We need a small test vehicle for the university lab: a low, flat guided cart that follows a white strip on the floor with a camera, while a researcher walks behind it and changes the software. Groups want to try their own steering code on something real, and toys are too light to carry their equipment. I expect about five a year. It's a mid-priced lab product, so spend where it helps the driving and keep the rest plain.

It carries our portable industrial computer (base 345 x 350 x 115 mm, 9 kg, 19 V, 90 W, serial link), with the screen facing the person behind, plus 30 kg of their equipment on free deck. The camera is our box type: 55 x 125 x 52 mm, 12 V, 1/4-20 tripod thread. It must aim at the floor anywhere from 0.3 to 1.5 m ahead of the vehicle and 25 degrees to either side, and take a 50 N knock without breaking off. People also want an adjustable 5 to 24 V outlet with meters. Speed is 1 m/s, also fully loaded up a 5 % ramp, and a charge should last 1.5 hours on the level. Log each wheel's travel in steps of half a millimetre or finer.

It has to go through an 850 mm doorway, be no longer than 1.25 m, turn on the spot inside a 2.5 m circle and weigh under 100 kg empty. Floors are indoor, sometimes damp. Somebody will lean on it, so 70 kg on any corner of the deck mustn't tip it empty. With the power off it must stay put on the ramp, yet one person must be able to free it by hand and push it. The emergency stop goes at least 600 mm above the floor, as IEC 60204-1 asks.

**Design reasoning**

**What the ramp and the people ask**

I start with mass. My budget for the empty vehicle is 80 kg, but a tally of the pieces comes nearer 88 kg, so I size loads with 88.5 kg, or 868 N. With 30 kg on deck I call it 120 kg. On the ramp that takes 59 N for the slope, about 24 N for rolling at 2 %, and 60 N to pull away at 0.5 m/s²: 143 N in all. On two driven wheels of 250 mm that is 143 x 0.125 / 2 = 9 N m each, at 76 rpm for 1 m/s.

The other hard case is a person on a corner. That decides where the wheels stand.

**Where the wheels go**

One driven and steered wheel in front, with two trailing wheels behind, needs a steering drive as well. It also stands on a narrow triangle: about 280 N on a rear corner would tip it. Two driven wheels in front steer by their difference in speed, and turn on the spot without another motor. A single castor behind them would tip at about 125 N on the corner, so I use two, 270 mm either side of the middle.

The worst case is the left rear corner with the castor trailing inboard. The line from tyre to castor passes 187 mm from the estimated centre of mass and 173 mm from the corner, so tipping takes 868 x 187 / 173 = 940 N. At my 80 kg budget it would still take 850 N, against 687 N for 70 kg. With the castors 10 mm further in it would take only 860 N, and a person of 90 kg, or 883 N, could tip it.

With the castors' wheels pointing forward and nothing else on deck, that person puts at most (868 x 360 + 687 x 980) / 775 = 1,270 N on one castor, 8 % over what a 120 kg type carries. The 30 kg load can come on top and make it about 1,570 N, so the castors are a 200 kg type. The 40 x 40 x 3 cross angle ahead of the castor bends most with the wheel turned some 40 degrees inboard. It then takes 88 % of 1,540 N, 90 mm from its end: 1,540 x 0.88 x 90 x 560 / 650 = 105 N m, or about 89 MPa against the 235 MPa at which its steel yields.

The frame is 25 x 25 x 1.5 steel tube above and steel angle below, joined by posts and MIG welded. Bolted aluminium profile would save the welding, but needs a bracket and screws at every joint, including those round the axles. At five a year, sawn and drilled stock in a simple fixture is enough, with a few milled slots and laser-cut plates. The deck is 25 mm plywood with a rounded beech edge, 760 x 1,005 mm overall.

**Inside the wheel unit**

A motor behind each wheel with a chain would need tensioning and a guard. I prefer the motor on the wheel's own axle, with its gears inside the rim. A 115 x 25 mm frameless motor gives 4.3 N m, so driving directly would take a stack twice as long. Worse, a 4 N m brake would then barely hold the loaded vehicle, which asks 59 x 0.125 / 2 = 3.7 N m of each wheel. A planetary stage of 24, 36 and 96 teeth gives 5 to 1. Then 11 A gives 0.283 x 11 x 5 x 0.95 = 15 N m, and 20 A gives 27 N m for a few seconds. The same brake holds 20 N m.

The drum stands still and houses motor and brake. The hub is the planet carrier and turns on two 6002 bearings on a fixed axle. If someone leans on the left front corner, that wheel sees about 1,200 N, just over what a 120 kg tyre carries, so the tyres are a type rated for 150 kg. The axle, held at both ends, then carries 49 N m at its 15 mm section: 150 MPa, or about 220 MPa with the nuts' preload, modest for 42CrMo4, which yields at some 750 MPa quenched and tempered. The drum's reaction of 27 N m goes into an M6 screw 32 mm from the axle, as 840 N.

The planetary gears and the axle are alloy steel, the drum and rims aluminium. All are turned, milled, hobbed or broached; no mould pays at this volume. Both wheel units are identical rather than mirrored. That puts the turning centre 21.5 mm off the vehicle's middle, a constant in the software.

To push the vehicle, one turns a knurled screw, under the bracket beside each drum, two turns. It rocks a yoke that lifts the brake plate against 230 N of springs, with about 115 N at the screw's tip.

A 42-tooth disc beside each wheel turns a 14-tooth pinion on a 500-line encoder. Counted on all four edges that is 6,000 steps in 785 mm, or 0.13 mm each. The mesh has generous backlash because the frame is welded, so about a millimetre is lost on reversing.

**Seeing the strip**

The camera sits on a 25 mm aluminium mast, its tilt pivot 237 mm above the deck. Tilt runs from 15 to 60 degrees down, which puts the view's centre from about 2.1 m to 0.2 m ahead of the tyres. Pan is 30 degrees each way. Both are set by hand and clamped with screws; motors would add nothing the software needs. The camera's own weight asks about 0.3 N m of the tilt clamp, or 18 N of friction at 17 mm.

**Power, and a way to stop**

Two sealed lead batteries of 12 V and 24 Ah in series weigh 15.6 kg. Lithium would be lighter, but the mass limit doesn't ask for it and lead is cheaper. I estimate 210 W on the level: 90 W for the computer, 40 W to hold both brakes open, and the rest for drives and electronics. That is 315 Wh in 1.5 hours, 55 % of the nominal 576 Wh.

All four battery poles have soft insulating covers, since a dropped spanner would short bare ones ahead of the fuse. Plus runs through a 60 A fuse near the pole and an isolator under the rear edge. The drives follow behind a contactor, with a 25 A fuse each. The stop button has two contacts: one drops the contactor and brakes, the other the drivers' gate supply. It stands on a post, its head reaching 645 mm above the floor. The charger's plug stops the drives too, so nobody drives off on the lead. A box on the deck holds two converters, a fixed one for the camera and one for the adjustable outlet, so a wrong knob can't reach the camera.

The boards and switchgear hang in an aluminium tray under the deck. Leads from the wheels enter its front wall through glands; those from the deck hang in drip loops and rise through the floor. Each motor lead has a connector, so a wheel unit comes off without opening the tray.

**Building and opening it**

The frame is welded and painted, and takes castors, deck and side boards. The wheel units are built on the bench and slide into forward-opening slots; a shim takes up the scatter of the welded bay. The loaded tray slides in from the rear. Its leads are plugged through an opening in the deck, which a screwed hatch on a foam gasket then closes. Mast, supplies, computer and batteries follow, with the battery leads and their pole covers last.

**Against the brief**

- Doorway: met, 760 mm wide of 850 mm.
- Length: met, 1,105 mm from tyres to rear edge, of 1,250 mm.
- Turning: met, the rear corner sweeps a circle of about 2.12 m, inside 2.5 m.
- Mass: met on the tally, about 88 kg of 100 kg; to be weighed.
- Speed, ramp and 30 kg: met on paper, 9 N m needed against 15 N m rated. The lighter front wheel carries about 220 N and needs friction of 0.32, so a wet ramp is to be tested; if it slips, the software must pull away more gently.
- Running time: to be tested, as at 9 A these batteries give nearer 400 Wh than 576 Wh. With the adjustable outlet at its full 150 W it is missed, at 540 Wh; the buyer must say whether that counts, and if so the batteries must grow.
- Computer and adjustable outlet: met; the adapter gives 120 W at 19 V for the 90 W asked, the screen faces the rear, and the 5 to 24 V outlet has two meters.
- Camera aim: met in both directions, 0.2 to 2.1 m for 0.3 to 1.5 m, and 30 degrees for 25.
- Camera knock: met on paper, about 320 N on the worst foot screw when the camera's top is hit, of some 800 N that it holds 20 mm deep in plywood; the aim may slip.
- Wheel travel: met at 0.13 mm in one direction, but missed on reversing, where a millimetre exceeds the half allowed; a sprung split pinion must take up that play.
- Leaning on a corner: met on the tallied mass and its estimated centre, 940 N at the worst corner, to be proved by a tipping test. Whether it holds a person of 90 kg, or 883 N, is too close to call on that estimate; it wouldn't if the vehicle came out at my 80 kg budget.
- Holding on the ramp and pushing by hand: met on paper, 20 N m a wheel against 3.7 N m, and about 83 N to push it up loaded.
- Stop button height: met, 645 mm against 600 mm.
- Damp floors: to be tested; the encoders hang low and must first be specified as sealed.
- Cost: not costed; a priced parts list must show whether it stays mid-priced.

The weak spots are mine. There is no suspension beyond the tyres, and the drums clear the floor by only 40 mm. The left encoder lead hangs to less than 80 mm above it. Some of the free deck is the hatch, so the load may have to come off for service. There is no bumper or obstacle sensor, and that is a need missed: the only safeguard is the person walking behind, who is busy with the software. The front needs a safety laser scanner that opens the stop circuit; its range and place have to be worked out from the braking distance, and it won't be cheap. It isn't in the model that follows, and I release no vehicle until it is.

design.py (build123d, millimetres) builds the pieces and their assembly, and ends with product, the parts list, where each made piece names the folder of its shop programs. Its other words: bodies: what moves as one, the first standing still; joins: how the copies of a body hold; joints: a tree, each at 0 in the pose drawn; stops: copies that meet at the end of a range; couples: gears, screws, belts and cables; followers: pushed along until they touch; rolls: how it runs on the floor; cables: drawn only; order: each copy with the way it comes from, and how far; show: about six seconds of the product at work; along: threaded on before the wire is fixed; carries: the load of its use; yearly: how many are made in a year; spec: the ratings, loads, sizes and flows of such a product; drives: what moves each axis; tools: tool points with their payload. Part 1 of 4:

FILE: design.py
"""Vision-guided AGV test vehicle: a welded tube frame under a plywood deck, two geared hub motors in front and two castors behind.
x points to the vehicle's left and y to its rear; the drive axle lies at y = 0."""

import math

from build123d import *


CLEAR = {3: 3.4, 4: 4.5, 5: 5.5, 6: 6.6, 8: 9}  # clearance holes for metric screws
PITCH = {3: 0.5, 4: 0.7, 5: 0.8, 6: 1, 8: 1.25, 12: 1.75}
UP = (Align.CENTER, Align.CENTER, Align.MIN)
DOWN = (Align.CENTER, Align.CENTER, Align.MAX)

# Frame
TUBE, TUBE_WALL, TUBE_R = 25, 1.5, 2
ANGLE, ANGLE_WALL = 40, 3
FRAME_W, WHEEL_BAY = 700, 175
OUTER_X = (FRAME_W - TUBE) / 2
INNER_X = OUTER_X - TUBE - WHEEL_BAY
MIDDLE_BAY = 2 * INNER_X - TUBE
NOSE_Y, RAIL_L = -25, 990
SILL_Z, POST_L = 145, 140  # top of the lower angles
RAIL_Z = SILL_Z + POST_L  # underside of the upper tubes
SILL_L, STUB_L = 720, 230  # side sills, and the axle brackets that continue them forward
POST_Y = (-7.5, NOSE_Y + STUB_L, 560, 900)
CROSS_Y = (130, 560, 935)  # upper cross tubes
FRONT_ANGLE_Y = 50
FRONT_ANGLE_L = MIDDLE_BAY + 2 * TUBE - 2 * ANGLE_WALL
WIDE_ANGLE_L = FRAME_W - 2 * TUBE
VENT = 3  # lets the hot air out of a post that is welded shut
AXLE_Z, AXLE_SLOT = 125, 12.5
TORQUE_ARM = 32  # from the axle to the screw that holds the drum against turning
CASTOR_X, CASTOR_Y = 270, 830  # near the sills, so that a person on a rear corner of the deck doesn't tip the empty vehicle; the wheels swivel inside the deck's outline
CASTOR_PLATE = (110, 110, 5)

# Deck and side boards
PLY = 25
DECK_Z = RAIL_Z + TUBE + PLY
DECK_W, DECK_L = 735, 980
DECK_Y = NOSE_Y + PLY / 2 + DECK_L / 2
SIDE_L, SIDE_H, SIDE_FRONT = 970, 145, -5
SIDE_Y, SIDE_Z = SIDE_FRONT + SIDE_L / 2, RAIL_Z + TUBE - SIDE_H / 2
SIDE_SCREW_PITCH = 65
FRAME_SCREW, FRAME_PILOT, PILOT_DEPTH = (4.8, 22), 3.4, 21.5  # from below and from inside
ACCESS = 10.5  # lets a screw's head and the driver into the tube
DECK_SCREW, DECK_PILOT, DECK_PILOT_DEPTH = (4.2, 19), 3, 21.5
DECK_SCREW_X = (-(OUTER_X + INNER_X) / 2, 0, (OUTER_X + INNER_X) / 2)
DUCTS, DUCT_D = ((175, 615), (-180, 615)), 40  # the cables' ways through the deck, one at each side of the tray
HATCH, HATCH_Y, HATCH_R, HATCH_GAP = (236, 354, 12), (CROSS_Y[1] + CROSS_Y[2]) / 2, 9, 1  # over all three boards and the switchgear
OPENING, HATCH_SCREWS, FINGER_DIP = (218, 296, 8), (170, 331), (22, 7, 25)  # the dips: across, deep, off the middle
GASKET_T, GASKET_FITTED, TEE_NUT_HOLE = 3, 2, 6.5
MAIN_FUSE_AT = (136, 610)  # beside the batteries' plus pole
STOP_AT, STOP_POST_L, STOP_PLATE, STOP_SCREWS = (-260, 640), 210, (68, 68, 4), (40, 54)  # the stop button stands over 600 high, as IEC 60204-1 asks
STOP_BOX, STOP_SEAM, STOP_WALL, STOP_ENTRY_Z = 53, 27, 2.5, 14

# Wheel unit. Its pieces share one origin: z runs along the axle from the face of the drum-side bracket, x to the rear, y up.
UNIT_X = (INNER_X + TUBE / 2, -OUTER_X + TUBE / 2)  # left, right; both units face the same way
TYRE_D, TYRE_W, TYRE_MID = 250, 60, 109
BEAD_D, RIM_W, FLANGE_D, FLANGE_T = 127, 36, 148, 3  # 5 inch rim
DRUM_D, DRUM_START, DRUM_SEAM, DRUM_END = 170, 24, 42, 72
CAP_D, CAP_WALL, CAP_BORE = 98, 8, 92  # brake chamber
WELD_RELIEF, WELD_RELIEF_Y = 3, SILL_Z - AXLE_Z - 6  # the cap bears on the bracket alone, and stands clear of the post and of the bead between them
VENT_SCREW, VENT_SCREW_ANGLE, VENT_SCREW_AT = (4, 6), 155, 31  # shuts the hole through which the drum is tested for leaks
COLLAR_D, COLLAR_PLAY, NOSE_D, NOSE_END, NOSE_PILOT = 138, 0.1, 119, 85.5, 102
SHIELD_START, SHIELD_SEAT, SHIELD_BOSS = 31, 35, 50
STATOR_END, WINDING_ROOM, WALL_START, WALL_END = 71, 113, 78.5, 87
THIN_D, THIN_OD, THIN_B, THIN_LIP, THIN_SHOULDER = 30, 42, 7, 38.5, 33.5  # bearing 61806-2RS C3: its aluminium shaft grows when warm
HUB_BEARING_D, HUB_BEARING_OD, HUB_BEARING_B = 15, 32, 9  # bearing 6002-2RS C3
THIN_SEAT, HUB_SEAT, AXLE_SEAT = THIN_D + 0.006, HUB_BEARING_OD - 0.015, HUB_BEARING_D - 0.01  # ground to k5, M6 and g6
DOWEL_GRIP, BUSH_GRIP, SUN_GRIP = 0.03, 0.03, 0.07  # press fits
SHIM = (12.2, 24, 1)  # takes up the scatter of the welded wheel bay
HUB_BEARINGS, HUB_FLOAT = (101, 155), 0.5  # the outer one is pressed in until its inner ring meets the spacer, and stays clear of its shoulder
AXLE_D, AXLE_ENDS, AXLE_THREADS, AXLE_COLLAR = 12, (-24, 230), (-ANGLE_WALL, WHEEL_BAY + ANGLE_WALL), 19
ROTOR_START, ROTOR_BORE = 23, 15.6
SQUARE, SQUARE_D, SQUARE_END = 25, 29.6, 34  # the brake's disc floats on this square: across flats, across corners, and where it ends
FELT = (18, 5)  # a ring on the axle that keeps the gears' grease out of the rotor's bore
MODULE, SUN_TEETH, PLANET_TEETH, RING_TEETH, PLANETS = 1, 24, 36, 96, 3  # 5 to 1
RATIO = 1 + RING_TEETH / SUN_TEETH
PLANET_R = MODULE * (SUN_TEETH + PLANET_TEETH) / 2
GEAR_START, GEAR_W, BACKLASH = 87.4, 10, 0.08
THRUST = 0.3  # a planet's bush stands out of both its faces
SUN_SHANK, SUN_START, SUN_GRIP_END = 20, 62, 76  # the press fit ends short of the bearing seat
PIN_D, PIN_L, BUSH_OD, BUSH_BORE = 8, 24, 12, 8.08  # pressing closes the bore by 0.025, which leaves 0.04 to 0.06 on an m6 pin
DRUM_BEARING_D, DRUM_BEARING_OD, DRUM_BEARING_B, DRUM_BEARING_AT = 80, 100, 10, 98.3  # 61816-2RS: it centres the drum's free end on the hub and seals the gears
CARRIER_D, CARRIER_SHOULDER, RING_SEAT = DRUM_BEARING_D + 0.012, 85, DRUM_BEARING_OD + 0.02  # ground to k5 and H6; the outer ring floats
TEETH_END, RING_END = 98, 108.5
CARRIER_START, WEB_START, WEB_SPLIT, WEB_END = 97.8, 112, 119, 122
HUB_D, HUB_WAIST, DISC_BORE, HUB_END = 44, 28, 40, 166
POST_AF, POST_H, POST_STUD = 8, 30, 8  # hexagon standoffs between rim and toothed disc
DISC_MODULE, DISC_TEETH, DISC_START, DISC_W, DISC_BACKLASH = 3, 42, WEB_END + POST_H, 8, 0.25
PINION_TEETH, PINION_SHIFT, PINION_HUB, PINION_END = 14, 0.3, 18, 168
ENCODER_REACH, ENCODER_DIP = 85, 25  # centre distance, and its angle below the horizontal
ENCODER_D, ENCODER_L, ENCODER_BOSS, ENCODER_SHAFT, ENCODER_PCD = 30, 34, 12, 6, 22
ENCODER_OUTLET = (8, 21, 26)  # its lead leaves to the rear: the sleeve's diameter, and its end from the axis and from the flange
LEAD_SCREW_AT, SMALL_P_CLIP = (140, 1), (10, 1.2, 10, 4.3)  # a P-clip on the bracket takes any pull off that lead: its screw in the unit's x and y, and its sizes as P_CLIP's
BRACKET_T, BRACKET_SCREWS, BRACKET_SCREW_Z = 4, (67, 87), -3
COVER_SCREWS = (77, 6, 25)  # radius, count and first angle of each circle of screws
SHIELD_SCREWS = (63, 4, 10)
BRAKE_SCREWS = (36, 3, 90)
RING_SCREWS = (54.25, 6, 0)
HUB_SCREWS = (31, 6, 30)
RIM_BOLTS = (50, 4, 55)
DISC_POSTS = (50, 4, 10)
PLANET_PINS = (PLANET_R, PLANETS, 0)
ROTOR_HOLES, ROTOR_HOLE_D = (26, 6, 30), 12  # lightening
POCKET_R, POCKET_W, POCKET_ARC, POCKET_DEPTH = 76, 10, 34, 24  # between the drum's screw bosses
GLAND_ANGLE, GLAND_AT, GLAND_THREAD, GLAND_L, GLAND_FACE = 55, 57, (16, 1.5), 8, (24, 1)
WELL, WELL_R, WIRE_WAY, WIRE_WAY_R = (14, 20, 5), 68, 16, 52  # the cores part in a well behind the gland and pass a slot in the shield
VALVE_ANGLE, VALVE_R, VALVE_D, VALVE_AT, VALVE_WAY = -12.5, 50, 7.7, 115.8, 8.5  # Schrader valve, 8V1
VALVE_ACCESS = 12  # a screw-on valve extension passes the toothed disc here
MOTOR_OD, MOTOR_STACK, MOTOR_LEN, MOTOR_GAP_D, MOTOR_BORE, MOTOR_RIM = 115, 25, 38, 87, 72, 2.8
MOTOR_SLOTS, MOTOR_POLES, MOTOR_GAP = 24, 28, 0.6
BRAKE_OD, BRAKE_L, BRAKE_DISC, BRAKE_PLATE, BRAKE_GAP, BRAKE_BORE = 87, 17, 4, 3.5, 0.2, 35
BRAKE_SEAT = 12  # from the brake's face to its screws' heads
# Hand release: a captive knurled screw under the bracket presses the tail of a yoke, which rocks on the brake's back and lifts the plate by two bolts.
RELEASE_R, PULL_HEAD, YOKE_PLAY = 36, 5.5, 0.4  # screw and bolts from the axle; the bolts' heads, and the play under them, which the linings' wear uses up
YOKE_W, YOKE_T, YOKE_EAR, YOKE_HEEL, YOKE_TILT = 10, 5, 3, 10, 4.5  # the arms' width, their thickness at the heel and at the bolts; the edge it rocks on, and how far it can
RELEASE_THREAD, RELEASE_HEX, RELEASE_BORE, RELEASE_FLOOR = (12, 1), 17, 10, 2  # the housing
RELEASE_SCREW, RELEASE_TIP, RELEASE_KNOB, RELEASE_COLLAR = 6, 2, (20, 6), 2
RELEASE_CLEAR, RELEASE_STROKE = 0.8, 3.5  # parked, the tip stands clear of the yoke; 2 of the stroke free the brake, and 1.5 are spare for the scatter of the pieces between
KEEPER, RELEASE_SEAL, SEAL_GROOVE = (3, 5), (7.5, 1.5), (7.6, 2)  # a screw in a neck ends the stroke; an O-ring, squeezed by a fifth, seals and keeps the screw from creeping

# Castors
CASTOR_D, CASTOR_W, CASTOR_H, CASTOR_TRAIL, CASTOR_CROWN = 100, 32, 128, 55, 5  # a long trail and a hard, crowned tread swivel easily under load
CASTOR_TOP, CASTOR_HOLES = (100, 85, 3), (80, 60)
CASTOR_HUB, CASTOR_AXLE, CASTOR_SHEET, CASTOR_RACE, CASTOR_RACE_H = 44, 10, 2.5, 64, 10

# Mast, head and camera
MAST_Y, MAST_D, MAST_L, SPIGOT_D, SPIGOT_L = 55, 25, 136, 16, 52
FOOT, FOOT_R, FOOT_SCREWS = (44, 80, 5), 3, ((-13, -28), (13, -28), (0, 29))
SLEEVE_Z = DECK_Z + FOOT[2] + MAST_L
SLEEVE_D, SLEEVE_L, SLEEVE_BORE_L = 28, 67, 55
TONGUE = (10, 18, 38)
PIVOT_H, PIVOT_D, LOCK_R = 96, 8, 17  # the tilt pivot over the sleeve's foot, and the lock screw under the pivot
THUMB_H, STOP_H, STOP_SCREW, PAN = 43, 14, (4, 10), 30  # the stop screw
MAST_PIN, MAST_PIN_Y, MAST_PIN_Z = (4, 12), 8.5, 0.5  # keeps the mast from turning on its foot
TILT, TILT_RANGE = 35, (15, 60)  # degrees below the horizontal
CRADLE_T, CRADLE_Z, CRADLE_Y, CRADLE_X, CHEEK_R = 3, 20, (-44, 20), -20, 25
CAMERA, CAMERA_FRONT, TRIPOD_Y, TRIPOD_D = (55, 125, 52), -74, -30, 6.35  # tripod thread 1/4-20 UNC
LENS_D, LENS_L, LENS_MOUNT = 35, 56, 25.4  # CS mount, 1 inch x 32
FLANGE_FOCUS, CCD = 12.526, (12, 3, 12)  # CS mount: from the lens's seat to the sensor's face; the sensor
MOUNT_RING, CAMERA_BEZEL, BNC_D, BNC_H = (40, 6), 3, 9.6, 14
CAMERA_SEAM, CAMERA_SCREW_Y = 10, 16  # where its hood meets its floor, and the screw that locks the back focus

# Equipment on the deck
PAD = (100, 150, 2)  # hook-and-loop tape under the batteries and the computer
BATTERY, BATTERIES, YAW = (105, 200, 130), ((280, 326), (261, 543)), 5
POLE_X, POLE_Y, POLE_DROP, LUG_BARREL = 38, 86, 6, 8
POLE_COVER = (7.5, 6.3, 20)  # radius outside and inside, and its reach along the lug
PC, PC_AT = (345, 350, 115), (50, 190)  # the middle of the face that looks forward
PC_SHELF, PC_KEYS_Z = 84, 97
HINGE_Y, HINGE_Z, HINGE_R, HINGE_X, HINGE_W = 62, 141, 20, 120, 40
LID_LEAN, LID_L, LID_SEAM = 12, 268, 10
PC_VIDEO, PC_SERIAL, PC_POWER, PC_DATA = (-30, 25), (-100, 60), (-145, 30), (-125, 85)  # x and z of its sockets
PC_BAY, PC_KEYBOARD_X, PC_LATCH = (112, 26), -61, (70, 84)
SLOPE, ADAPTER, ADAPTER_AT = 16.5, (125, 222, 30), (-238, 5)
STAND_W, STAND_T, STAND_SLOPE_L, STAND_SHELF, STAND_FOOT = 100, 2, 224, 80, 30
ADAPTER_SCREWS = [(x, y) for y in (70, 180) for x in (-35, 35)]
JUNCTION, JUNCTION_SCREWS, STAND_SCREWS = (96, 56, 24), (-30, 30), (-32, 32)
PSU, PSU_AT, PSU_T, PSU_LIP, PSU_FOOT = (220, 120, 171), (233, 724), 1.5, 18, (15, 5)
PSU_FEET, PSU_SCREW_X, PSU_SCREW_Z = (180, 80), 76, (11, 158)  # the hood's screws: low in front, high behind
METER, METER_Y, METER_Z = (42, 28), 27, 148
KNOBS = ((25, 117), (-27, 91), (25, 91), (-27, 64))  # y and z on the power unit's panel
TOGGLE, TERMINALS = (28, 64), ((-27, 28), (28, 28))
PSU_GROMMET = (0, 40, 20)  # y, z and hole in its back
CONVERTER, CAMERA_CONVERTER, CONVERTER_X, CONVERTER_SCREWS = (60, 96, 42), (44, 96, 28), (-42, 32), 84  # the camera's stands at the back
CLINCH_HOLE = 4.2  # for M3 self-clinching nuts
LOUVRES, LOUVRE, LOUVRE_Z = (-62, -26, 10), (28, 3), (104, 113, 122, 131)

TRAY_W, TRAY_H, TRAY_T, TRAY_FLANGE, TRAY_FRONT, TRAY_L = 240, 70, 2, 30, 574, 361  # it ends so far under the deck that nothing can strike the isolator's knob
TRAY_LAP, TRAY_RELIEF, TRAY_SEAM = 8, 6, 0.5  # the front wall rises behind the cross tube; the notch and the gap at each corner
GLAND_SIZES, GLAND_NUT_T, GLAND_PLAY = {12: (15, 21, 18), 16: (19, 23, 22)}, 5, 0.2  # by thread: across flats, height, and across the locknut's flats
MOTOR_ENTRY_Z, SIGNAL_ENTRY, SIGNAL_GLAND = 52, (100, 38), 12  # the leads from the wheels enter through glands in the front wall
NUT_HEAD, NUT_HOLE, TRAY_SCREW_Y = 1, 6.9, (590, 720, 850)
TRAY_Z = RAIL_Z - NUT_HEAD - TRAY_H
STANDOFF_D, STANDOFF_L, PCB_T = 4.2, 8, 1.6
PCB_Z = TRAY_Z + STANDOFF_L
DRIVER, DRIVER_HOLES, DRIVERS = (104, 120), (94, 110), ((58, 660), (-58, 660))
CONTROLLER, CONTROLLER_HOLES, CONTROLLER_AT = (140, 100), (130, 90), (0, 776)
DRIVER_PLUGS = {"supply": (-28, 49), "phases": (6, -46), "hall": (0, 54), "control": (27, 53)}
CONTROLLER_PLUGS = {"left driver": (30, -42), "right driver": (-30, -42), "left encoder": (63, -22), "right encoder": (-63, -22),
                    "left brake": (63, 22), "right brake": (-63, 22), "supply": (44, 42), "serial": (20, 43), "contactor": (-20, 42), "stop": (-44, 42),
                    "charger": (0, 43)}
SIGNAL_PLUG_H, POWER_PLUG_H = 8, 26
CONTACTOR_AT, BRANCH_AT, BUS_AT, GEAR_SCREWS = (-8, 869), (-72, 869), (31, 869), 64
INLETS, INLET_D = ((96, 800), (-96, 800)), 25  # leads from the deck hang in a drip loop and rise through the tray's floor
BATTERY_LEAD, MOTOR_LEAD, STOP_LEAD, SIGNAL_LEAD, DECK_LEAD, CLIP_BASE = 6.5, 9.5, 7, 4, 5, (20, 20, 3)
MOTOR_PLUG = (22, 36)  # each half of a motor lead's connector
SOCKET_X, SOCKET_Y, P_CLIP = (95, -95), 360, (12, 1.4, 19, 5.3)  # a P-clip holds each socket under the deck: its band's width and thickness, the way to its screw, and the hole
MOUNT_Y, MOUNT_Z, MOUNT_X = (200, 325, 450), 215, 260  # tie mounts for the encoders' leads: along rail and sill, up a post, and on a cross tube
ISOLATOR_X, PANEL_Z = 78, 37
STOP_HOLE, ISOLATOR_HOLE, ISOLATOR_SCREWS, ISOLATOR_BACK = 22.3, 12, 48, -50


def polar(r, angle):
    return r * math.cos(math.radians(angle)), r * math.sin(math.radians(angle))


def circle_of(r, count, first):
    """The centres of a circle of holes."""
    return [polar(r, first + k * 360 / count) for k in range(count)]


def grid_of(across, along, at=(0, 0)):
    """The four corners of a pattern of holes."""
    return [(at[0] + i * across / 2, at[1] + j * along / 2) for j in (-1, 1) for i in (-1, 1)]


def contour(corners):
    """A turned piece's half section as (radius, z), from corners (diameter, z) or (diameter, z, chamfer)."""
    spots, out = [Vector(c[0] / 2, c[1]) for c in corners], []
    for k, corner in enumerate(corners):
        here = spots[k]
        if len(corner) == 2:
            out.append(here)
        else:
            out += [here + (spots[n % len(spots)] - here).normalized() * corner[2] for n in (k - 1, k + 1)]
    return [(p.X, p.Y) for p in out]


def half_section(corners):
    with BuildSketch(Plane.XZ) as sketch:
        with BuildLine():
            Polyline(*contour(corners), close=True)
        make_face()
    return sketch.sketch


def tooth(module, teeth, shift, backlash, tip, root):
    """Half an involute tooth from root to tip, as (radius, degrees from its middle); pressure angle 20."""
    pitch, pressure = module * teeth / 2, math.radians(20)
    base = pitch * math.cos(pressure)
    half = (math.pi / 2 + 2 * shift * math.tan(pressure) - backlash / module) / teeth + math.tan(pressure) - pressure
    low, high = pitch + (shift - root) * module, pitch + (shift + tip) * module
    start = max(low, base)
    flank = [(r, math.degrees(half - math.tan(math.acos(base / r)) + math.acos(base / r))) for r in (start, start + 0.4 * (high - start), high)]
    return [(low, flank[0][1])] * (low < base) + flank


def gear_outline(module, teeth, z, shift=0, backlash=BACKLASH, tip=1, root=1.25, first=0):
    """A spur gear's outline at height z, with a tooth at the angle first."""
    half, step = tooth(module, teeth, shift, backlash, tip, root), 360 / teeth
    with BuildSketch(Plane.XY.offset(z)) as sketch:
        with BuildLine():
            for k in range(teeth):
                middle = first + k * step
                for side in (-1, 1):
                    flank = [polar(r, middle + side * a) for r, a in half]
                    ThreePointArc(*flank[-3:])
                    if len(flank) == 4:
                        Line(*flank[:2])
                ThreePointArc(*[polar(half[-1][0], middle + side * half[-1][1]) for side in (-1, 0, 1)])
                ThreePointArc(*[polar(half[0][0], middle + a) for a in (half[0][1], step / 2, step - half[0][1])])
        make_face()
    return sketch.sketch


def strip(plane, path, thickness, radius):
    """The section of bent sheet: path is its centre line, radius the inside radius of the bends."""
    spots = [Vector(*p) for p in path]
    ways = [(b - a).normalized() for a, b in zip(spots, spots[1:])]
    sides = [Vector(-w.Y, w.X) for w in ways]
    out = [sides[0], *[(a + b) / (1 + a.dot(b)) for a, b in zip(sides, sides[1:])], sides[-1]]
    with BuildSketch(plane) as sketch:
        with BuildLine():
            Polyline(*[p + n * thickness / 2 for p, n in zip(spots, out)], *[p - n * thickness / 2 for p, n in zip(spots, out)][::-1], close=True)
        make_face()
        for k in range(1, len(spots) - 1):
            turn = math.copysign(1, ways[k - 1].cross(ways[k]).Z)
            for side, r in ((turn, radius), (-turn, radius + thickness)):
                fillet(sketch.vertices().sort_by_distance(spots[k] + out[k] * side * thickness / 2)[0], r)
    return sketch.sketch


# ---------------------------------------------------------------- frame

def square_tube(plane):
    with BuildSketch(plane) as sketch:
        RectangleRounded(TUBE, TUBE, TUBE_R)
        RectangleRounded(TUBE - 2 * TUBE_WALL, TUBE - 2 * TUBE_WALL, TUBE_R - TUBE_WALL, mode=Mode.SUBTRACT)
    return sketch.sketch


def angle_section():
    """Equal angle with its heel on the y axis and its legs along +x and +z."""
    with BuildSketch(Plane.ZX) as sketch:
        Rectangle(ANGLE, ANGLE_WALL, align=Align.MIN)
        Rectangle(ANGLE_WALL, ANGLE, align=Align.MIN)
    return sketch.sketch


def make_outer_rail():
    with BuildPart() as rail:
        extrude(square_tube(Plane.ZX), RAIL_L)
    return rail.part


def make_inner_rail():
    with BuildPart() as rail:
        extrude(square_tube(Plane.ZX), RAIL_L)
        with Locations(*[(0, y - NOSE_Y, -TUBE / 2) for y in TRAY_SCREW_Y]):  # for rivet nuts
            Cylinder(NUT_HOLE / 2, 4 * TUBE_WALL, mode=Mode.SUBTRACT)
    return rail.part


def cross_tube(length):
    with BuildPart() as tube:
        extrude(square_tube(Plane.YZ), length / 2, both=True)
        with Locations(Plane.YX.offset(TUBE / 2)):  # for a deck screw
            CounterBoreHole(CLEAR[5] / 2, ACCESS / 2, TUBE / 2)
    return tube.part


def make_side_cross_tube():
    return cross_tube(WHEEL_BAY)


def make_middle_cross_tube():
    return cross_tube(MIDDLE_BAY)


def make_post():
    with BuildPart() as post:
        extrude(square_tube(Plane.XY), POST_L)
        with Locations(Plane.ZX.offset(TUBE / 2) * Pos(POST_L / 2, 0)):
            Hole(VENT / 2, 2 * TUBE_WALL)
    return post.part


SIDE_SCREW_Z = [SIDE_Z + side * SIDE_SCREW_PITCH / 2 for side in (-1, 1)]


def make_board_post():
    with BuildPart() as post:
        extrude(square_tube(Plane.XY), POST_L)
        with Locations(*[Plane.ZY.offset(TUBE / 2) * Pos(z - SILL_Z, 0) for z in SIDE_SCREW_Z]):
            CounterBoreHole(CLEAR[5] / 2, ACCESS / 2, TUBE / 2)
    return post.part


def bracket_holes(disc_side):
    """Holes in an axle bracket's upright leg: from its nose, down from its heel, diameter."""
    if disc_side:
        return [(y - NOSE_Y, SILL_Z - AXLE_Z - z, CLEAR[4]) for y, z in (*[(y, BRACKET_SCREW_Z) for y in BRACKET_SCREWS], LEAD_SCREW_AT)]
    return [(TORQUE_ARM - NOSE_Y, SILL_Z - AXLE_Z, CLEAR[6])]


def axle_bracket(disc_side):
    """A length of angle; the slot in its nose takes one end of an axle."""
    leg = Plane((0, 0, 0), x_dir=(0, 1, 0), z_dir=(0, 0, -1) if disc_side else (1, 0, 0))
    with BuildPart() as angle:
        extrude(angle_section(), STUB_L)
        with BuildSketch(leg):
            with Locations((0, SILL_Z - AXLE_Z)):
                SlotCenterToCenter(-2 * NOSE_Y, AXLE_SLOT)
            for along, down, d in bracket_holes(disc_side):
                with Locations((along, down)):
                    Circle(d / 2)
        extrude(amount=ANGLE_WALL, both=True, mode=Mode.SUBTRACT)
    return angle.part


def make_disc_side_bracket():
    return axle_bracket(True)


def make_drum_side_bracket():
    return axle_bracket(False)


def make_side_sill():
    with BuildPart() as angle:
        extrude(angle_section(), SILL_L)
    return angle.part


def make_front_cross_angle():
    with BuildPart() as angle:
        extrude(angle_section(), FRONT_ANGLE_L / 2, both=True)
    return angle.part


def make_wide_cross_angle():
    with BuildPart() as angle:
        extrude(angle_section(), WIDE_ANGLE_L / 2, both=True)
    return angle.part


CASTOR_BOLTS = [p for x in (CASTOR_X, -CASTOR_X) for p in grid_of(*CASTOR_HOLES[::-1], (x, CASTOR_Y))]


def make_castor_plate():
    with BuildPart() as plate:
        Box(*CASTOR_PLATE, align=UP)
        with Locations(*grid_of(*CASTOR_HOLES[::-1])):
            Hole(CLEAR[8] / 2)
    return plate.part


def make_stop_post():
    with BuildPart() as post:
        extrude(square_tube(Plane.XY), STOP_POST_L)
        with Locations(Plane.ZX.offset(TUBE / 2) * Pos(TUBE, 0)):
            Hole(VENT / 2, 2 * TUBE_WALL)
    return post.part


def make_stop_post_plate():
    """One is the post's foot, the other carries the stop button's box."""
    with BuildPart() as plate:
        with BuildSketch():
            RectangleRounded(*STOP_PLATE[:2], 5)
        extrude(amount=STOP_PLATE[2])
        with Locations(*grid_of(*STOP_SCREWS)):
            Hole(CLEAR[5] / 2)
    return plate.part


# ---------------------------------------------------------------- deck

STAND_KNEE = polar(STAND_SLOPE_L, SLOPE)
STAND_BACK = STAND_KNEE[0] + STAND_SHELF
STAND_SCREW_Y, JUNCTION_Y = STAND_BACK + STAND_FOOT - 11, STAND_KNEE[0] + STAND_SHELF / 2
FOOT_SPOTS = [(x, MAST_Y + y) for x, y in FOOT_SCREWS]
STAND_SPOTS = [(ADAPTER_AT[0] + x, ADAPTER_AT[1] + STAND_SCREW_Y) for x in STAND_SCREWS]
PSU_SPOTS = grid_of(*PSU_FEET, PSU_AT)
FRAME_SPOTS = [(x, y) for y in CROSS_Y for x in DECK_SCREW_X]
CLIP_SPOTS = [(x - P_CLIP[2], SOCKET_Y) for x in SOCKET_X]
FUSE_SPOTS = [(MAIN_FUSE_AT[0], MAIN_FUSE_AT[1] + side * GEAR_SCREWS / 2) for side in (-1, 1)]
PILOT_SPOTS = FOOT_SPOTS + STAND_SPOTS + PSU_SPOTS + FUSE_SPOTS
HATCH_SPOTS, STOP_SPOTS = grid_of(*HATCH_SCREWS, (0, HATCH_Y)), grid_of(*STOP_SCREWS, STOP_AT)
REBATE, REBATE_DEPTH = (HATCH[0] + 2 * HATCH_GAP, HATCH[1] + 2 * HATCH_GAP, HATCH_R + HATCH_GAP), HATCH[2] + GASKET_FITTED
SINK = {4: 8.2, 5: 11.2}  # countersinks: 4 for wood screws, 5 for ISO 10642


def make_deck_hatch():
    with BuildPart() as hatch:
        with BuildSketch():
            RectangleRounded(*HATCH[:2], HATCH_R)
        extrude(amount=HATCH[2])
        with Locations((0, 0, HATCH[2])):
            with GridLocations(*HATCH_SCREWS, 2, 2):
                CounterSinkHole(CLEAR[5] / 2, SINK[5] / 2, counter_sink_angle=90)
            with GridLocations(2 * FINGER_DIP[2], 0, 2, 1):  # for thumb and finger; they don't go through
                Hole(FINGER_DIP[0] / 2, FINGER_DIP[1])
    return hatch.part


def make_hatch_gasket():
    """As cut; the hatch's screws squeeze it by a third."""
    with BuildPart() as gasket:
        with BuildSketch():
            RectangleRounded(*HATCH[:2], HATCH_R)
            RectangleRounded(*OPENING, mode=Mode.SUBTRACT)
        extrude(amount=GASKET_T)
        with GridLocations(*HATCH_SCREWS, 2, 2):
            Hole(CLEAR[5] / 2)
    return gasket.part


def make_deck():
    with BuildPart() as deck:
        Box(DECK_W, DECK_L, PLY, align=UP)
        for outline, depth in ((REBATE, REBATE_DEPTH), (OPENING, PLY)):
            with BuildSketch(Plane.XY.offset(PLY)):
                with Locations((0, HATCH_Y - DECK_Y)):
                    RectangleRounded(*outline)
            extrude(amount=-depth, mode=Mode.SUBTRACT)
        for spots, d in ((DUCTS, DUCT_D), (HATCH_SPOTS + STOP_SPOTS, TEE_NUT_HOLE)):
            with Locations(*[(x, y - DECK_Y) for x, y in spots]):
                Hole(d / 2)
        with Locations(*[(x, y - DECK_Y, PLY) for x, y in PILOT_SPOTS]):
            Hole(DECK_PILOT / 2, DECK_PILOT_DEPTH)
        with Locations(*[(x, y - DECK_Y, 0) for x, y in FRAME_SPOTS + CLIP_SPOTS]):
            Hole(FRAME_PILOT / 2, PILOT_DEPTH)
    return deck.part


def trim(length):
    """Half-round lipping along x, flat side on y = 0, mitred at both ends."""
    with BuildPart() as lipping:
        with BuildSketch(Plane.YZ):
            Circle(PLY / 2)
            split(bisect_by=Plane.YZ)
        extrude(amount=length / 2 + PLY, both=True)
        for side in (-1, 1):
            split(bisect_by=Plane((side * length / 2, 0, 0), z_dir=(-side, 1, 0)))
    return lipping.part


def make_end_trim():
    return trim(DECK_W)


def make_side_trim():
    return trim(DECK_L)


SIDE_PILOTS = [(y - SIDE_Y, z - SIDE_Z) for y in POST_Y[1:] for z in SIDE_SCREW_Z]


def make_side_board():
    with BuildPart() as board:
        Box(SIDE_L, SIDE_H, PLY, align=UP)
        with Locations(*SIDE_PILOTS):
            Hole(FRAME_PILOT / 2, PILOT_DEPTH)
    return board.part


# ---------------------------------------------------------------- wheel unit

AXLE_SEAT_END = WHEEL_BAY - SHIM[2] - 1.5
AXLE_SECTION = [(0, AXLE_ENDS[0]), (AXLE_D, AXLE_ENDS[0], 1.2), (AXLE_D, CAP_WALL), (AXLE_SEAT, CAP_WALL, 0.3), (AXLE_SEAT, HUB_BEARINGS[0] - 3),
                (AXLE_COLLAR, HUB_BEARINGS[0] - 3, 0.3), (AXLE_COLLAR, HUB_BEARINGS[0], 0.3), (AXLE_SEAT, HUB_BEARINGS[0]),
                (AXLE_SEAT, AXLE_SEAT_END, 0.5), (AXLE_D, AXLE_SEAT_END), (AXLE_D, AXLE_ENDS[1], 1.2), (0, AXLE_ENDS[1])]


def make_axle():
    with BuildPart() as axle:
        revolve(half_section(AXLE_SECTION), Axis.Z)
    return axle.part


def spacer_section(length):
    return [(HUB_BEARING_D + 0.2, 0, 0.3), (AXLE_COLLAR + 1, 0, 0.3), (AXLE_COLLAR + 1, length, 0.3), (HUB_BEARING_D + 0.2, length, 0.3)]


INNER_SPACER_SECTION = spacer_section(HUB_BEARINGS[1] - HUB_BEARINGS[0] - HUB_BEARING_B)
OUTER_SPACER_SECTION = spacer_section(WHEEL_BAY - SHIM[2] - HUB_BEARINGS[1] - HUB_BEARING_B)


def make_inner_spacer():
    with BuildPart() as spacer:
        revolve(half_section(INNER_SPACER_SECTION), Axis.Z)
    return spacer.part


def make_outer_spacer():
    with BuildPart() as spacer:
        revolve(half_section(OUTER_SPACER_SECTION), Axis.Z)
    return spacer.part


DISH_FLOOR, COVER_CBORE = DRUM_START + 2.5, (10, 8)
COVER_SECTION = [(AXLE_D + 0.04, 0, 0.5), (CAP_D, 0, 3), (CAP_D, DRUM_START), (DRUM_D, DRUM_START, 2), (DRUM_D, DRUM_SEAM, 0.8),
                 (COLLAR_D, DRUM_SEAM, 0.5), (COLLAR_D, DISH_FLOOR), (CAP_BORE, DISH_FLOOR, 0.5), (CAP_BORE, CAP_WALL), (AXLE_D + 0.04, CAP_WALL)]
GLAND_SEAT = Rot(0, 0, GLAND_ANGLE) * Plane.YZ.offset(DRUM_D / 2 - GLAND_FACE[1]).location * Pos(0, GLAND_AT)
VENT_SCREW_SEAT = Rot(0, 0, VENT_SCREW_ANGLE) * Plane.YZ.offset(DRUM_D / 2).location * Pos(0, VENT_SCREW_AT)


def make_drum_cover():
    with BuildPart() as cover:
        revolve(half_section(COVER_SECTION), Axis.Z)
        with Locations(Plane.YX.offset(-DRUM_START)):
            with Locations(*[p[::-1] for p in circle_of(*COVER_SCREWS)]):
                CounterBoreHole(CLEAR[5] / 2, COVER_CBORE[0] / 2, COVER_CBORE[1])
        with Locations((TORQUE_ARM, 0)):
            Hole(6 / 2)  # M6
        with Locations((0, -RELEASE_R)):
            Hole(RELEASE_THREAD[0] / 2)  # M12 x 1
        with Locations((0, WELD_RELIEF_Y)):
            Box(CAP_D, CAP_D / 2, WELD_RELIEF, align=(Align.CENTER, Align.MIN, Align.MIN), mode=Mode.SUBTRACT)
        with Locations(VENT_SCREW_SEAT):
            Hole(VENT_SCREW[0] / 2, (DRUM_D - COLLAR_D) / 2 + 1)  # M4
    return cover.part


HOUSING_SECTION = [(MOTOR_OD + 0.05, SHIELD_SEAT, 0.5), (COLLAR_D - COLLAR_PLAY, SHIELD_SEAT, 0.5), (COLLAR_D - COLLAR_PLAY, DRUM_SEAM), (DRUM_D, DRUM_SEAM, 0.8), (DRUM_D, DRUM_END),
                   (FLANGE_D - 4, NOSE_END), (NOSE_PILOT - 0.04, NOSE_END), (NOSE_PILOT - 0.04, WALL_END, 0.3),
                   (THIN_LIP, WALL_END, 0.3), (THIN_LIP, NOSE_END), (THIN_OD, NOSE_END), (THIN_OD, WALL_START, 0.5), (WINDING_ROOM, WALL_START),
                   (WINDING_ROOM, STATOR_END), (MOTOR_OD + 0.05, STATOR_END)]
POCKET_ANGLES = [COVER_SCREWS[2] + (k + 0.5) * 360 / COVER_SCREWS[1] for k in range(1, COVER_SCREWS[1])]  # the gland takes the first place
COVER_TAP, SHIELD_TAP = 12, 11  # depths of thread


def make_drum():
    with BuildPart() as drum:
        revolve(half_section(HOUSING_SECTION), Axis.Z)
        with BuildSketch(Plane.XY.offset(DRUM_SEAM)):
            for angle in POCKET_ANGLES:
                SlotArc(CenterArc((0, 0), POCKET_R, angle - POCKET_ARC / 2, POCKET_ARC), POCKET_W)
        extrude(amount=POCKET_DEPTH, mode=Mode.SUBTRACT)
        with BuildSketch(Plane.XY.offset(DRUM_SEAM)):
            with Locations(Rot(0, 0, GLAND_ANGLE) * Pos(WELL_R, 0)):
                RectangleRounded(*WELL)
        extrude(amount=POCKET_DEPTH, mode=Mode.SUBTRACT)
        with Locations(Rot(0, 0, GLAND_ANGLE) * Pos(COLLAR_D / 2, 0, DRUM_SEAM)):  # the cores cross the collar here
            Box(2 * WIRE_WAY, WELL[1], DRUM_SEAM - SHIELD_SEAT, align=DOWN, mode=Mode.SUBTRACT)
        with Locations(GLAND_SEAT):
            Cylinder(GLAND_FACE[0] / 2, 2 * GLAND_FACE[1], align=UP, mode=Mode.SUBTRACT)  # spot face
            Hole(GLAND_THREAD[0] / 2, DRUM_D / 2 - GLAND_FACE[1] - WELL_R)  # M16 x 1.5
        with Locations(*[(*p, DRUM_SEAM) for p in circle_of(*COVER_SCREWS)]):
            Hole(5 / 2, COVER_TAP)  # M5
        with Locations(*[(*p, SHIELD_SEAT) for p in circle_of(*SHIELD_SCREWS)]):
            Hole(4 / 2, SHIELD_TAP)  # M4
        with Locations(*[(*p, NOSE_END) for p in circle_of(*RING_SCREWS)]):
            Hole(4 / 2, NOSE_END - WALL_START + 1)  # M4
    return drum.part


SHIELD_WEB, SHIELD_END = SHIELD_SEAT + 1.2, SHIELD_SEAT + THIN_B
SHIELD_SECTION = [(THIN_LIP, SHIELD_START, 0.3), (COLLAR_D - 2, SHIELD_START, 0.5), (COLLAR_D - 2, SHIELD_SEAT, 0.3), (MOTOR_OD, SHIELD_SEAT), (MOTOR_OD, SHIELD_WEB, 0.3),
                  (SHIELD_BOSS, SHIELD_WEB), (SHIELD_BOSS, SHIELD_END, 0.5), (THIN_OD, SHIELD_END, 0.5), (THIN_OD, SHIELD_SEAT), (THIN_LIP, SHIELD_SEAT)]


def make_bearing_shield():
    """Carries the rotor's outer bearing; its flat side is the brake's friction face."""
    with BuildPart() as shield:
        revolve(half_section(SHIELD_SECTION), Axis.Z)
        with BuildSketch(Plane.XY.offset(SHIELD_START)):
            with Locations(Rot(0, 0, GLAND_ANGLE) * Pos(WIRE_WAY_R + WIRE_WAY, 0)):
                SlotCenterToCenter(2 * WIRE_WAY, WIRE_WAY)
        extrude(amount=THIN_B, mode=Mode.SUBTRACT)
        with Locations(*circle_of(*SHIELD_SCREWS)):
            Hole(CLEAR[4] / 2)
        with Locations(*circle_of(*BRAKE_SCREWS)):
            Hole(4 / 2)  # M4
    return shield.part


MAGNET_START, MAGNET_END, ROTOR_FLANGE = SHIELD_END + 1.5, STATOR_END + 2, MOTOR_BORE + 5
INNER_BEARING, ROTOR_END = NOSE_END - THIN_B, NOSE_END + 0.5
FELT_START = SUN_START - FELT[1]
ROTOR_SECTION = [(ROTOR_BORE, ROTOR_START, 0.3), (SQUARE_D, ROTOR_START, 0.8), (SQUARE_D, SQUARE_END), (THIN_SEAT, SQUARE_END + 0.8), (THIN_SEAT, SHIELD_END),
                 (THIN_SHOULDER, SHIELD_END), (THIN_SHOULDER, MAGNET_START), (MOTOR_BORE - 0.03, MAGNET_START, 0.5), (MOTOR_BORE - 0.03, MAGNET_END),
                 (ROTOR_FLANGE, MAGNET_END, 0.3), (ROTOR_FLANGE, MAGNET_END + 3, 0.5), (THIN_SHOULDER, MAGNET_END + 3), (THIN_SHOULDER, INNER_BEARING - 0.2),
                 (THIN_SEAT, INNER_BEARING - 0.2), (THIN_SEAT, ROTOR_END, 0.5), (SUN_SHANK + 1, ROTOR_END, 0.5), (SUN_SHANK + 1, SUN_GRIP_END + 1),
                 (SUN_SHANK, SUN_GRIP_END), (SUN_SHANK, SUN_START), (FELT[0], SUN_START), (FELT[0], FELT_START), (ROTOR_BORE, FELT_START)]


def make_rotor_shaft():
    with BuildPart() as shaft:
        revolve(half_section(ROTOR_SECTION), Axis.Z)
        with BuildSketch(Plane.XY.offset(SQUARE_END)):
            Circle(SQUARE_D)
            Rectangle(SQUARE, SQUARE, mode=Mode.SUBTRACT)
        extrude(amount=ROTOR_START - SQUARE_END, mode=Mode.SUBTRACT)
        with Locations(*circle_of(*ROTOR_HOLES)):
            Hole(ROTOR_HOLE_D / 2)
    return shaft.part


GEAR_END, SUN_D = GEAR_START + GEAR_W, MODULE * (SUN_TEETH + 2)
SUN_SECTION = [(ROTOR_BORE, SUN_START, 0.3), (SUN_SHANK + SUN_GRIP, SUN_START, 0.5), (SUN_SHANK + SUN_GRIP, GEAR_START), (SUN_D, GEAR_START), (SUN_D, GEAR_END),
               (ROTOR_BORE, GEAR_END, 0.3)]


def make_sun_gear():
    with BuildPart() as sun:
        extrude(gear_outline(MODULE, SUN_TEETH, GEAR_START), GEAR_W, dir=(0, 0, 1))
        with Locations((0, 0, GEAR_END)):
            Hole(SUN_SHANK / 2 - 0.5)
        revolve(half_section([*SUN_SECTION[:2], (SUN_SHANK + SUN_GRIP, GEAR_END), SUN_SECTION[-1]]), Axis.Z)
    return sun.part


BUSH_SECTION = [(BUSH_BORE, 0, 0.3), (BUSH_OD + BUSH_GRIP, 0, 0.3), (BUSH_OD + BUSH_GRIP, GEAR_W, 0.3), (BUSH_BORE, GEAR_W, 0.3)]


def make_planet_bush():
    with BuildPart() as bush:
        revolve(half_section(BUSH_SECTION), Axis.Z)
    return bush.part


def make_planet_gear():
    with BuildPart() as planet:
        extrude(gear_outline(MODULE, PLANET_TEETH, THRUST), GEAR_W - 2 * THRUST, dir=(0, 0, 1))
        Hole(BUSH_OD / 2)
        chamfer(planet.edges().filter_by(GeomType.CIRCLE).filter_by(lambda e: e.is_closed), 0.3)
    return planet.part


RING_BORE = MODULE * (RING_TEETH - 2)
RING_SPACES = dict(backlash=-BACKLASH, tip=1.25, root=1, first=180 / RING_TEETH)
RING_SECTION = [(NOSE_PILOT, NOSE_END, 0.3), (NOSE_D, NOSE_END, 0.3), (NOSE_D, RING_END, 0.5), (RING_SEAT, RING_END, 0.3), (RING_SEAT, TEETH_END),
                (RING_BORE, TEETH_END), (RING_BORE, WALL_END + 0.2), (NOSE_PILOT, WALL_END + 0.2)]


def make_ring_gear():
    with BuildPart() as ring:
        revolve(half_section(RING_SECTION), Axis.Z)
        extrude(gear_outline(MODULE, RING_TEETH, WALL_END, **RING_SPACES), TEETH_END - WALL_END + 1, dir=(0, 0, 1), mode=Mode.SUBTRACT)
        with Locations(*circle_of(*RING_SCREWS)):
            Hole(CLEAR[4] / 2)
    return ring.part


HUB_TAP, CARRIER_END, OUTER_SEAT = 8, DRUM_BEARING_AT + DRUM_BEARING_B, HUB_BEARINGS[1] - HUB_FLOAT
HUB_SECTION = [(HUB_SEAT, CARRIER_START, 0.5), (CARRIER_D, CARRIER_START, 0.5), (CARRIER_D, CARRIER_END), (CARRIER_SHOULDER, CARRIER_END, 0.3), (CARRIER_SHOULDER, WEB_START, 0.5),
               (HUB_D - 0.04, WEB_START), (HUB_D - 0.04, DISC_START - 1, 0.5), (DISC_BORE - 0.04, DISC_START - 1), (DISC_BORE - 0.04, HUB_END, 0.8), (HUB_SEAT, HUB_END, 0.5),
               (HUB_SEAT, OUTER_SEAT), (HUB_WAIST, OUTER_SEAT), (HUB_WAIST, HUB_BEARINGS[0] + HUB_BEARING_B), (HUB_SEAT, HUB_BEARINGS[0] + HUB_BEARING_B)]


def make_hub():
    """The wheel's hub is also the planet carrier, and the drum's bearing sits on its flange."""
    with BuildPart() as hub:
        revolve(half_section(HUB_SECTION), Axis.Z)
        with Locations(*circle_of(*PLANET_PINS)):
            Hole((PIN_D - DOWEL_GRIP) / 2)
        with Locations(*[(*p, WEB_START) for p in circle_of(*HUB_SCREWS)]):
            Hole(6 / 2, HUB_TAP)  # M6, blind, so that the gears stay sealed
    return hub.part


RIM_START, RIM_END = TYRE_MID - RIM_W / 2, TYRE_MID + RIM_W / 2
INNER_RIM_SECTION = [(BEAD_D - 5, RIM_START - FLANGE_T, 1), (FLANGE_D, RIM_START - FLANGE_T, 0.8), (FLANGE_D, RIM_START, 0.8), (BEAD_D, RIM_START), (BEAD_D, WEB_SPLIT, 0.5),
                     (HUB_D, WEB_SPLIT, 0.3), (HUB_D, WEB_START, 0.5), (BEAD_D - 5, WEB_START)]
OUTER_RIM_SECTION = [(HUB_D, WEB_SPLIT, 0.5), (BEAD_D, WEB_SPLIT, 0.5), (BEAD_D, RIM_END), (FLANGE_D, RIM_END, 0.8), (FLANGE_D, RIM_END + FLANGE_T, 0.8),
                     (BEAD_D - 6, RIM_END + FLANGE_T, 2.5), (BEAD_D - 6, WEB_END), (HUB_D, WEB_END, 0.3)]

VALVE_FLOOR = WEB_START - 0.5


def make_inner_rim():
    with BuildPart() as rim:
        revolve(half_section(INNER_RIM_SECTION), Axis.Z)
        with BuildSketch(Plane.XY.offset(VALVE_FLOOR)):
            with Locations(Rot(0, 0, VALVE_ANGLE) * Pos(VALVE_R + VALVE_WAY, 0)):
                SlotCenterToCenter(2 * VALVE_WAY, VALVE_WAY)
        extrude(amount=WEB_SPLIT - VALVE_FLOOR, mode=Mode.SUBTRACT)
        with Locations(*circle_of(*HUB_SCREWS)):
            Hole(CLEAR[6] / 2)
        with Locations(*circle_of(*RIM_BOLTS), *circle_of(*DISC_POSTS)):
            Hole(5 / 2)  # M5
    return rim.part


def make_outer_rim():
    with BuildPart() as rim:
        revolve(half_section(OUTER_RIM_SECTION), Axis.Z)
        with Locations(*circle_of(*HUB_SCREWS)):
            Hole(CLEAR[6] / 2)
        with Locations(*circle_of(*RIM_BOLTS), *circle_of(*DISC_POSTS)):
            Hole(CLEAR[5] / 2)
        with Locations(polar(VALVE_R, VALVE_ANGLE)):
            Hole(VALVE_WAY / 2)
    return rim.part


def make_toothed_disc():
    with BuildPart() as disc:
        extrude(gear_outline(DISC_MODULE, DISC_TEETH, 0, backlash=DISC_BACKLASH), DISC_W, dir=(0, 0, 1))
        Hole(DISC_BORE / 2)
        chamfer(disc.edges().filter_by(GeomType.CIRCLE).filter_by(lambda e: e.is_closed), 0.5)
        with Locations(*[(*p, DISC_W) for p in circle_of(*DISC_POSTS)]):
            CounterSinkHole(CLEAR[5] / 2, SINK[5] / 2, counter_sink_angle=90)
        with Locations(polar(VALVE_R, VALVE_ANGLE)):
            Hole(VALVE_ACCESS / 2)
    return disc.part


PINION_L, PINION_BORE, PINION_SCREW_Z = PINION_END - DISC_START, ENCODER_SHAFT + 0.03, DISC_W + 4


def make_encoder_pinion():
    with BuildPart() as pinion:
        extrude(gear_outline(DISC_MODULE, PINION_TEETH, 0, PINION_SHIFT, DISC_BACKLASH), DISC_W, dir=(0, 0, 1))
        Cylinder(PINION_HUB / 2, PINION_L, align=UP)
        Hole(PINION_BORE / 2)
        with Locations(Plane.YZ.offset(PINION_HUB / 2) * Pos(0, PINION_SCREW_Z)):
            Hole(3 / 2, PINION_HUB / 2)  # M3 set screw, on the shaft's flat
    return pinion.part


ENCODER_AT = polar(ENCODER_REACH, -ENCODER_DIP)
ENCODER_SCREWS = (ENCODER_PCD / 2, 3, 90)
BRACKET_HOLES = [(y - ENCODER_AT[0], BRACKET_SCREW_Z - ENCODER_AT[1]) for y in BRACKET_SCREWS]


def make_encoder_bracket():
    with BuildPart() as bracket:
        with BuildSketch():
            SlotCenterPoint((0, BRACKET_HOLES[0][1] / 2), (0, 0), ENCODER_D + 6)
            with Locations((0, BRACKET_HOLES[0][1] + 8)):
                Rectangle(2 * ENCODER_D, ENCODER_D, align=(Align.CENTER, Align.MIN), mode=Mode.SUBTRACT)
        extrude(amount=BRACKET_T)
        Hole(ENCODER_BOSS / 2 + 0.1)
        with Locations(*circle_of(*ENCODER_SCREWS)):
            Hole(CLEAR[3] / 2)
        with Locations(*BRACKET_HOLES):
            Hole(4 / 2)  # M4
    return bracket.part


# Origin of the release's pieces: the cap's outer face; z points outward. The screw is parked, turned out until its collar meets the keeper
TIP_Z, BARREL_Z, BARREL_D = BRAKE_L + YOKE_T + RELEASE_CLEAR - SHIELD_START, RELEASE_FLOOR + RELEASE_STROKE + 0.5, RELEASE_BORE - 0.1
NECK_Z, NECK_L = BARREL_Z + RELEASE_COLLAR, KEEPER[0] + RELEASE_STROKE
KEEPER_Z, SEAL_Z = NECK_Z + KEEPER[0] / 2, NECK_Z + NECK_L + RELEASE_COLLAR
RELEASE_END, RELEASE_TOP = 0.5 - CAP_WALL, SEAL_Z + SEAL_GROOVE[1] + 1.5
KNOB_Z, HEX_CORNERS = RELEASE_TOP + RELEASE_STROKE + 0.5, 20
# Grooves: diameter at the floor, where they begin, and width
HOUSING_GROOVES = [(RELEASE_THREAD[0] - 1.5, -1.5, 1.5)]  # the thread's relief
SCREW_GROOVES = [(RELEASE_SCREW - 1.5, BARREL_Z - 2, 2), (RELEASE_HEX - 2 * KEEPER[1] - 1, NECK_Z, NECK_L), (SEAL_GROOVE[0], SEAL_Z, SEAL_GROOVE[1])]  # relief, neck, O-ring
RELEASE_HOUSING_SECTION = [(RELEASE_SCREW, RELEASE_END), (RELEASE_THREAD[0], RELEASE_END, 0.7), (RELEASE_THREAD[0], 0), (HEX_CORNERS, 0, 1.4), (HEX_CORNERS, RELEASE_TOP, 1.4),
                           (RELEASE_BORE, RELEASE_TOP, 0.6), (RELEASE_BORE, RELEASE_FLOOR), (RELEASE_SCREW, RELEASE_FLOOR)]
RELEASE_SCREW_SECTION = [(0, TIP_Z), (RELEASE_TIP, TIP_Z), (RELEASE_SCREW, TIP_Z + (RELEASE_SCREW - RELEASE_TIP) / 2), (RELEASE_SCREW, BARREL_Z), (BARREL_D, BARREL_Z, 0.5), (BARREL_D, KNOB_Z),
                         (RELEASE_KNOB[0], KNOB_Z, 0.5), (RELEASE_KNOB[0], KNOB_Z + RELEASE_KNOB[1], 0.5), (0, KNOB_Z + RELEASE_KNOB[1])]


def groove_sections(grooves):
    with BuildSketch(Plane.XZ) as sketch:
        for d, z, wide in grooves:
            with Locations((d / 2, z)):
                Rectangle(d, wide, align=Align.MIN)
    return sketch.sketch


def make_release_housing():
    """Screwed home in the cap; it works at whatever angle it ends."""
    with BuildPart() as housing:
        with BuildSketch():
            RegularPolygon(RELEASE_HEX / 2, 6, major_radius=False)
        extrude(amount=RELEASE_TOP, both=True)
        revolve(half_section(RELEASE_HOUSING_SECTION), Axis.Z, mode=Mode.INTERSECT)  # M12 x 1 outside, M6 inside
        revolve(groove_sections(HOUSING_GROOVES), Axis.Z, mode=Mode.SUBTRACT)
        with Locations(Plane.ZX.offset(RELEASE_HEX / 2) * Pos(KEEPER_Z, 0)):
            Hole(KEEPER[0] / 2, RELEASE_HEX / 2)  # M3
    return housing.part


def make_release_screw():
    """M6, with a knurled head."""
    with BuildPart() as screw:
        revolve(half_section(RELEASE_SCREW_SECTION), Axis.Z)
        revolve(groove_sections(SCREW_GROOVES), Axis.Z, mode=Mode.SUBTRACT)
    return screw.part


# ---------------------------------------------------------------- mast and camera head

MAST_PIN_HOLE, MAST_PIN_DEPTH = MAST_PIN[0] + 0.1, MAST_PIN[1] + MAST_PIN_Z - FOOT[2] + 1


def make_mast_foot():
    with BuildPart() as foot:
        with BuildSketch():
            RectangleRounded(*FOOT[:2], FOOT_R)
        extrude(amount=FOOT[2])
        with Locations(Rot(180, 0, 0)):
            CounterSinkHole(CLEAR[5] / 2, SINK[5] / 2, counter_sink_angle=90)
        with Locations(*[(x, y, FOOT[2]) for x, y in FOOT_SCREWS]):
            CounterSinkHole(CLEAR[4] / 2, SINK[4] / 2, counter_sink_angle=90)
        with Locations((0, MAST_PIN_Y)):
            Hole(MAST_PIN_HOLE / 2)
    return foot.part


MAST_SECTION = [(0, 0), (MAST_D, 0, 0.3), (MAST_D, MAST_L, 0.3), (SPIGOT_D - 0.06, MAST_L), (SPIGOT_D - 0.06, MAST_L + SPIGOT_L, 1), (0, MAST_L + SPIGOT_L)]
MAST_TAP = 14


def make_mast():
    with BuildPart() as mast:
        revolve(half_section(MAST_SECTION), Axis.Z)
        Hole(5 / 2, MAST_TAP)  # M5
        with Locations(Plane.ZX * Pos(MAST_L + STOP_H, 0)):
            Hole(STOP_SCREW[0] / 2)  # M4
        with Locations((0, MAST_PIN_Y)):
            Hole((MAST_PIN[0] - DOWEL_GRIP) / 2, MAST_PIN_DEPTH)
    return mast.part


SLEEVE_SECTION = [(SPIGOT_D, 0, 0.5), (SLEEVE_D, 0, 1), (SLEEVE_D, SLEEVE_L + TONGUE[2]), (0, SLEEVE_L + TONGUE[2]), (0, SLEEVE_BORE_L), (SPIGOT_D, SLEEVE_BORE_L)]
STOP_RIM = (3.5, SPIGOT_D / 2 + 3.6)  # the outer edge of the stop screw's head
STOP_SLOT = (2 * (polar(STOP_RIM[0], PAN)[0] + polar(STOP_RIM[1], PAN)[1]) + 0.1, 8.4)  # its ends stop the pan


def make_pan_sleeve():
    with BuildPart() as sleeve:
        Cylinder(SLEEVE_D / 2, SLEEVE_L, align=UP)
        chamfer(sleeve.edges().group_by(Axis.Z)[0], 1)
        with Locations((TONGUE[0] / 2, 0, SLEEVE_L)):
            Box(*TONGUE, align=UP)
        Hole(SPIGOT_D / 2, SLEEVE_BORE_L)
        chamfer(sleeve.edges().group_by(Axis.Z)[0].sort_by(SortBy.RADIUS)[0], 0.5)
        with BuildSketch(Plane.XZ):
            with Locations((0, STOP_H)):
                SlotOverall(*STOP_SLOT)
        extrude(amount=-SLEEVE_D, mode=Mode.SUBTRACT)
        with Locations(Plane.YZ.offset(SLEEVE_D / 2) * Pos(0, THUMB_H)):
            Hole(6 / 2, SLEEVE_D / 2)  # M6, pan lock
        with Locations(Plane.YZ * Pos(0, PIVOT_H)):
            Hole(6 / 2)  # M6, tilt pivot
        with Locations(Plane.YZ * Pos(0, PIVOT_H - LOCK_R)):
            Hole(5 / 2)  # M5, tilt lock
    return sleeve.part


LOCK_PLAY = math.degrees((CLEAR[5] - 5) / 2 / LOCK_R) - 0.2
LOCK_ARC = (270 - TILT_RANGE[1] + LOCK_PLAY, TILT_RANGE[1] - TILT_RANGE[0] - 2 * LOCK_PLAY)  # the slot's ends stop the tilt
CHEEK_SHOULDER, CHEEK_X = CRADLE_Z - 6 * CRADLE_T, TONGUE[0] + CRADLE_T / 2
CRADLE_PATH = [(CRADLE_X, CRADLE_Z - CRADLE_T / 2), (CHEEK_X, CRADLE_Z - CRADLE_T / 2), (CHEEK_X, -CHEEK_R)]


def cheek_outline(top):
    """The tilt bracket's upright side about the pivot, up to the height top."""
    with BuildSketch() as sketch:
        with BuildLine():
            arc = CenterArc((0, 0), CHEEK_R, 205, 100)
            Polyline(arc @ 1, (CRADLE_Y[1], CHEEK_SHOULDER), (CRADLE_Y[1], top), (CRADLE_Y[0], top), (CRADLE_Y[0], CHEEK_SHOULDER), arc @ 0)
        make_face()
        Circle(PIVOT_D / 2 + 0.15, mode=Mode.SUBTRACT)
        SlotArc(CenterArc((0, 0), LOCK_R, *LOCK_ARC), CLEAR[5], mode=Mode.SUBTRACT)
    return sketch.sketch


def make_tilt_bracket():
    with BuildPart() as bracket:
        extrude(strip(Plane.XZ, CRADLE_PATH, CRADLE_T, CRADLE_T), -CRADLE_Y[0], both=True)
        extrude(Plane.YZ * cheek_outline(CRADLE_Z), -CRADLE_X, both=True, mode=Mode.INTERSECT)
        with Locations((0, TRIPOD_Y, CRADLE_Z)):
            Hole(CLEAR[6] / 2, CRADLE_T)
    return bracket.part


# ---------------------------------------------------------------- sheet metal

STAND_LIFT = STAND_T / 2 * math.cos(math.radians(SLOPE))
STAND_TOP = STAND_LIFT + STAND_KNEE[1] + STAND_T / 2
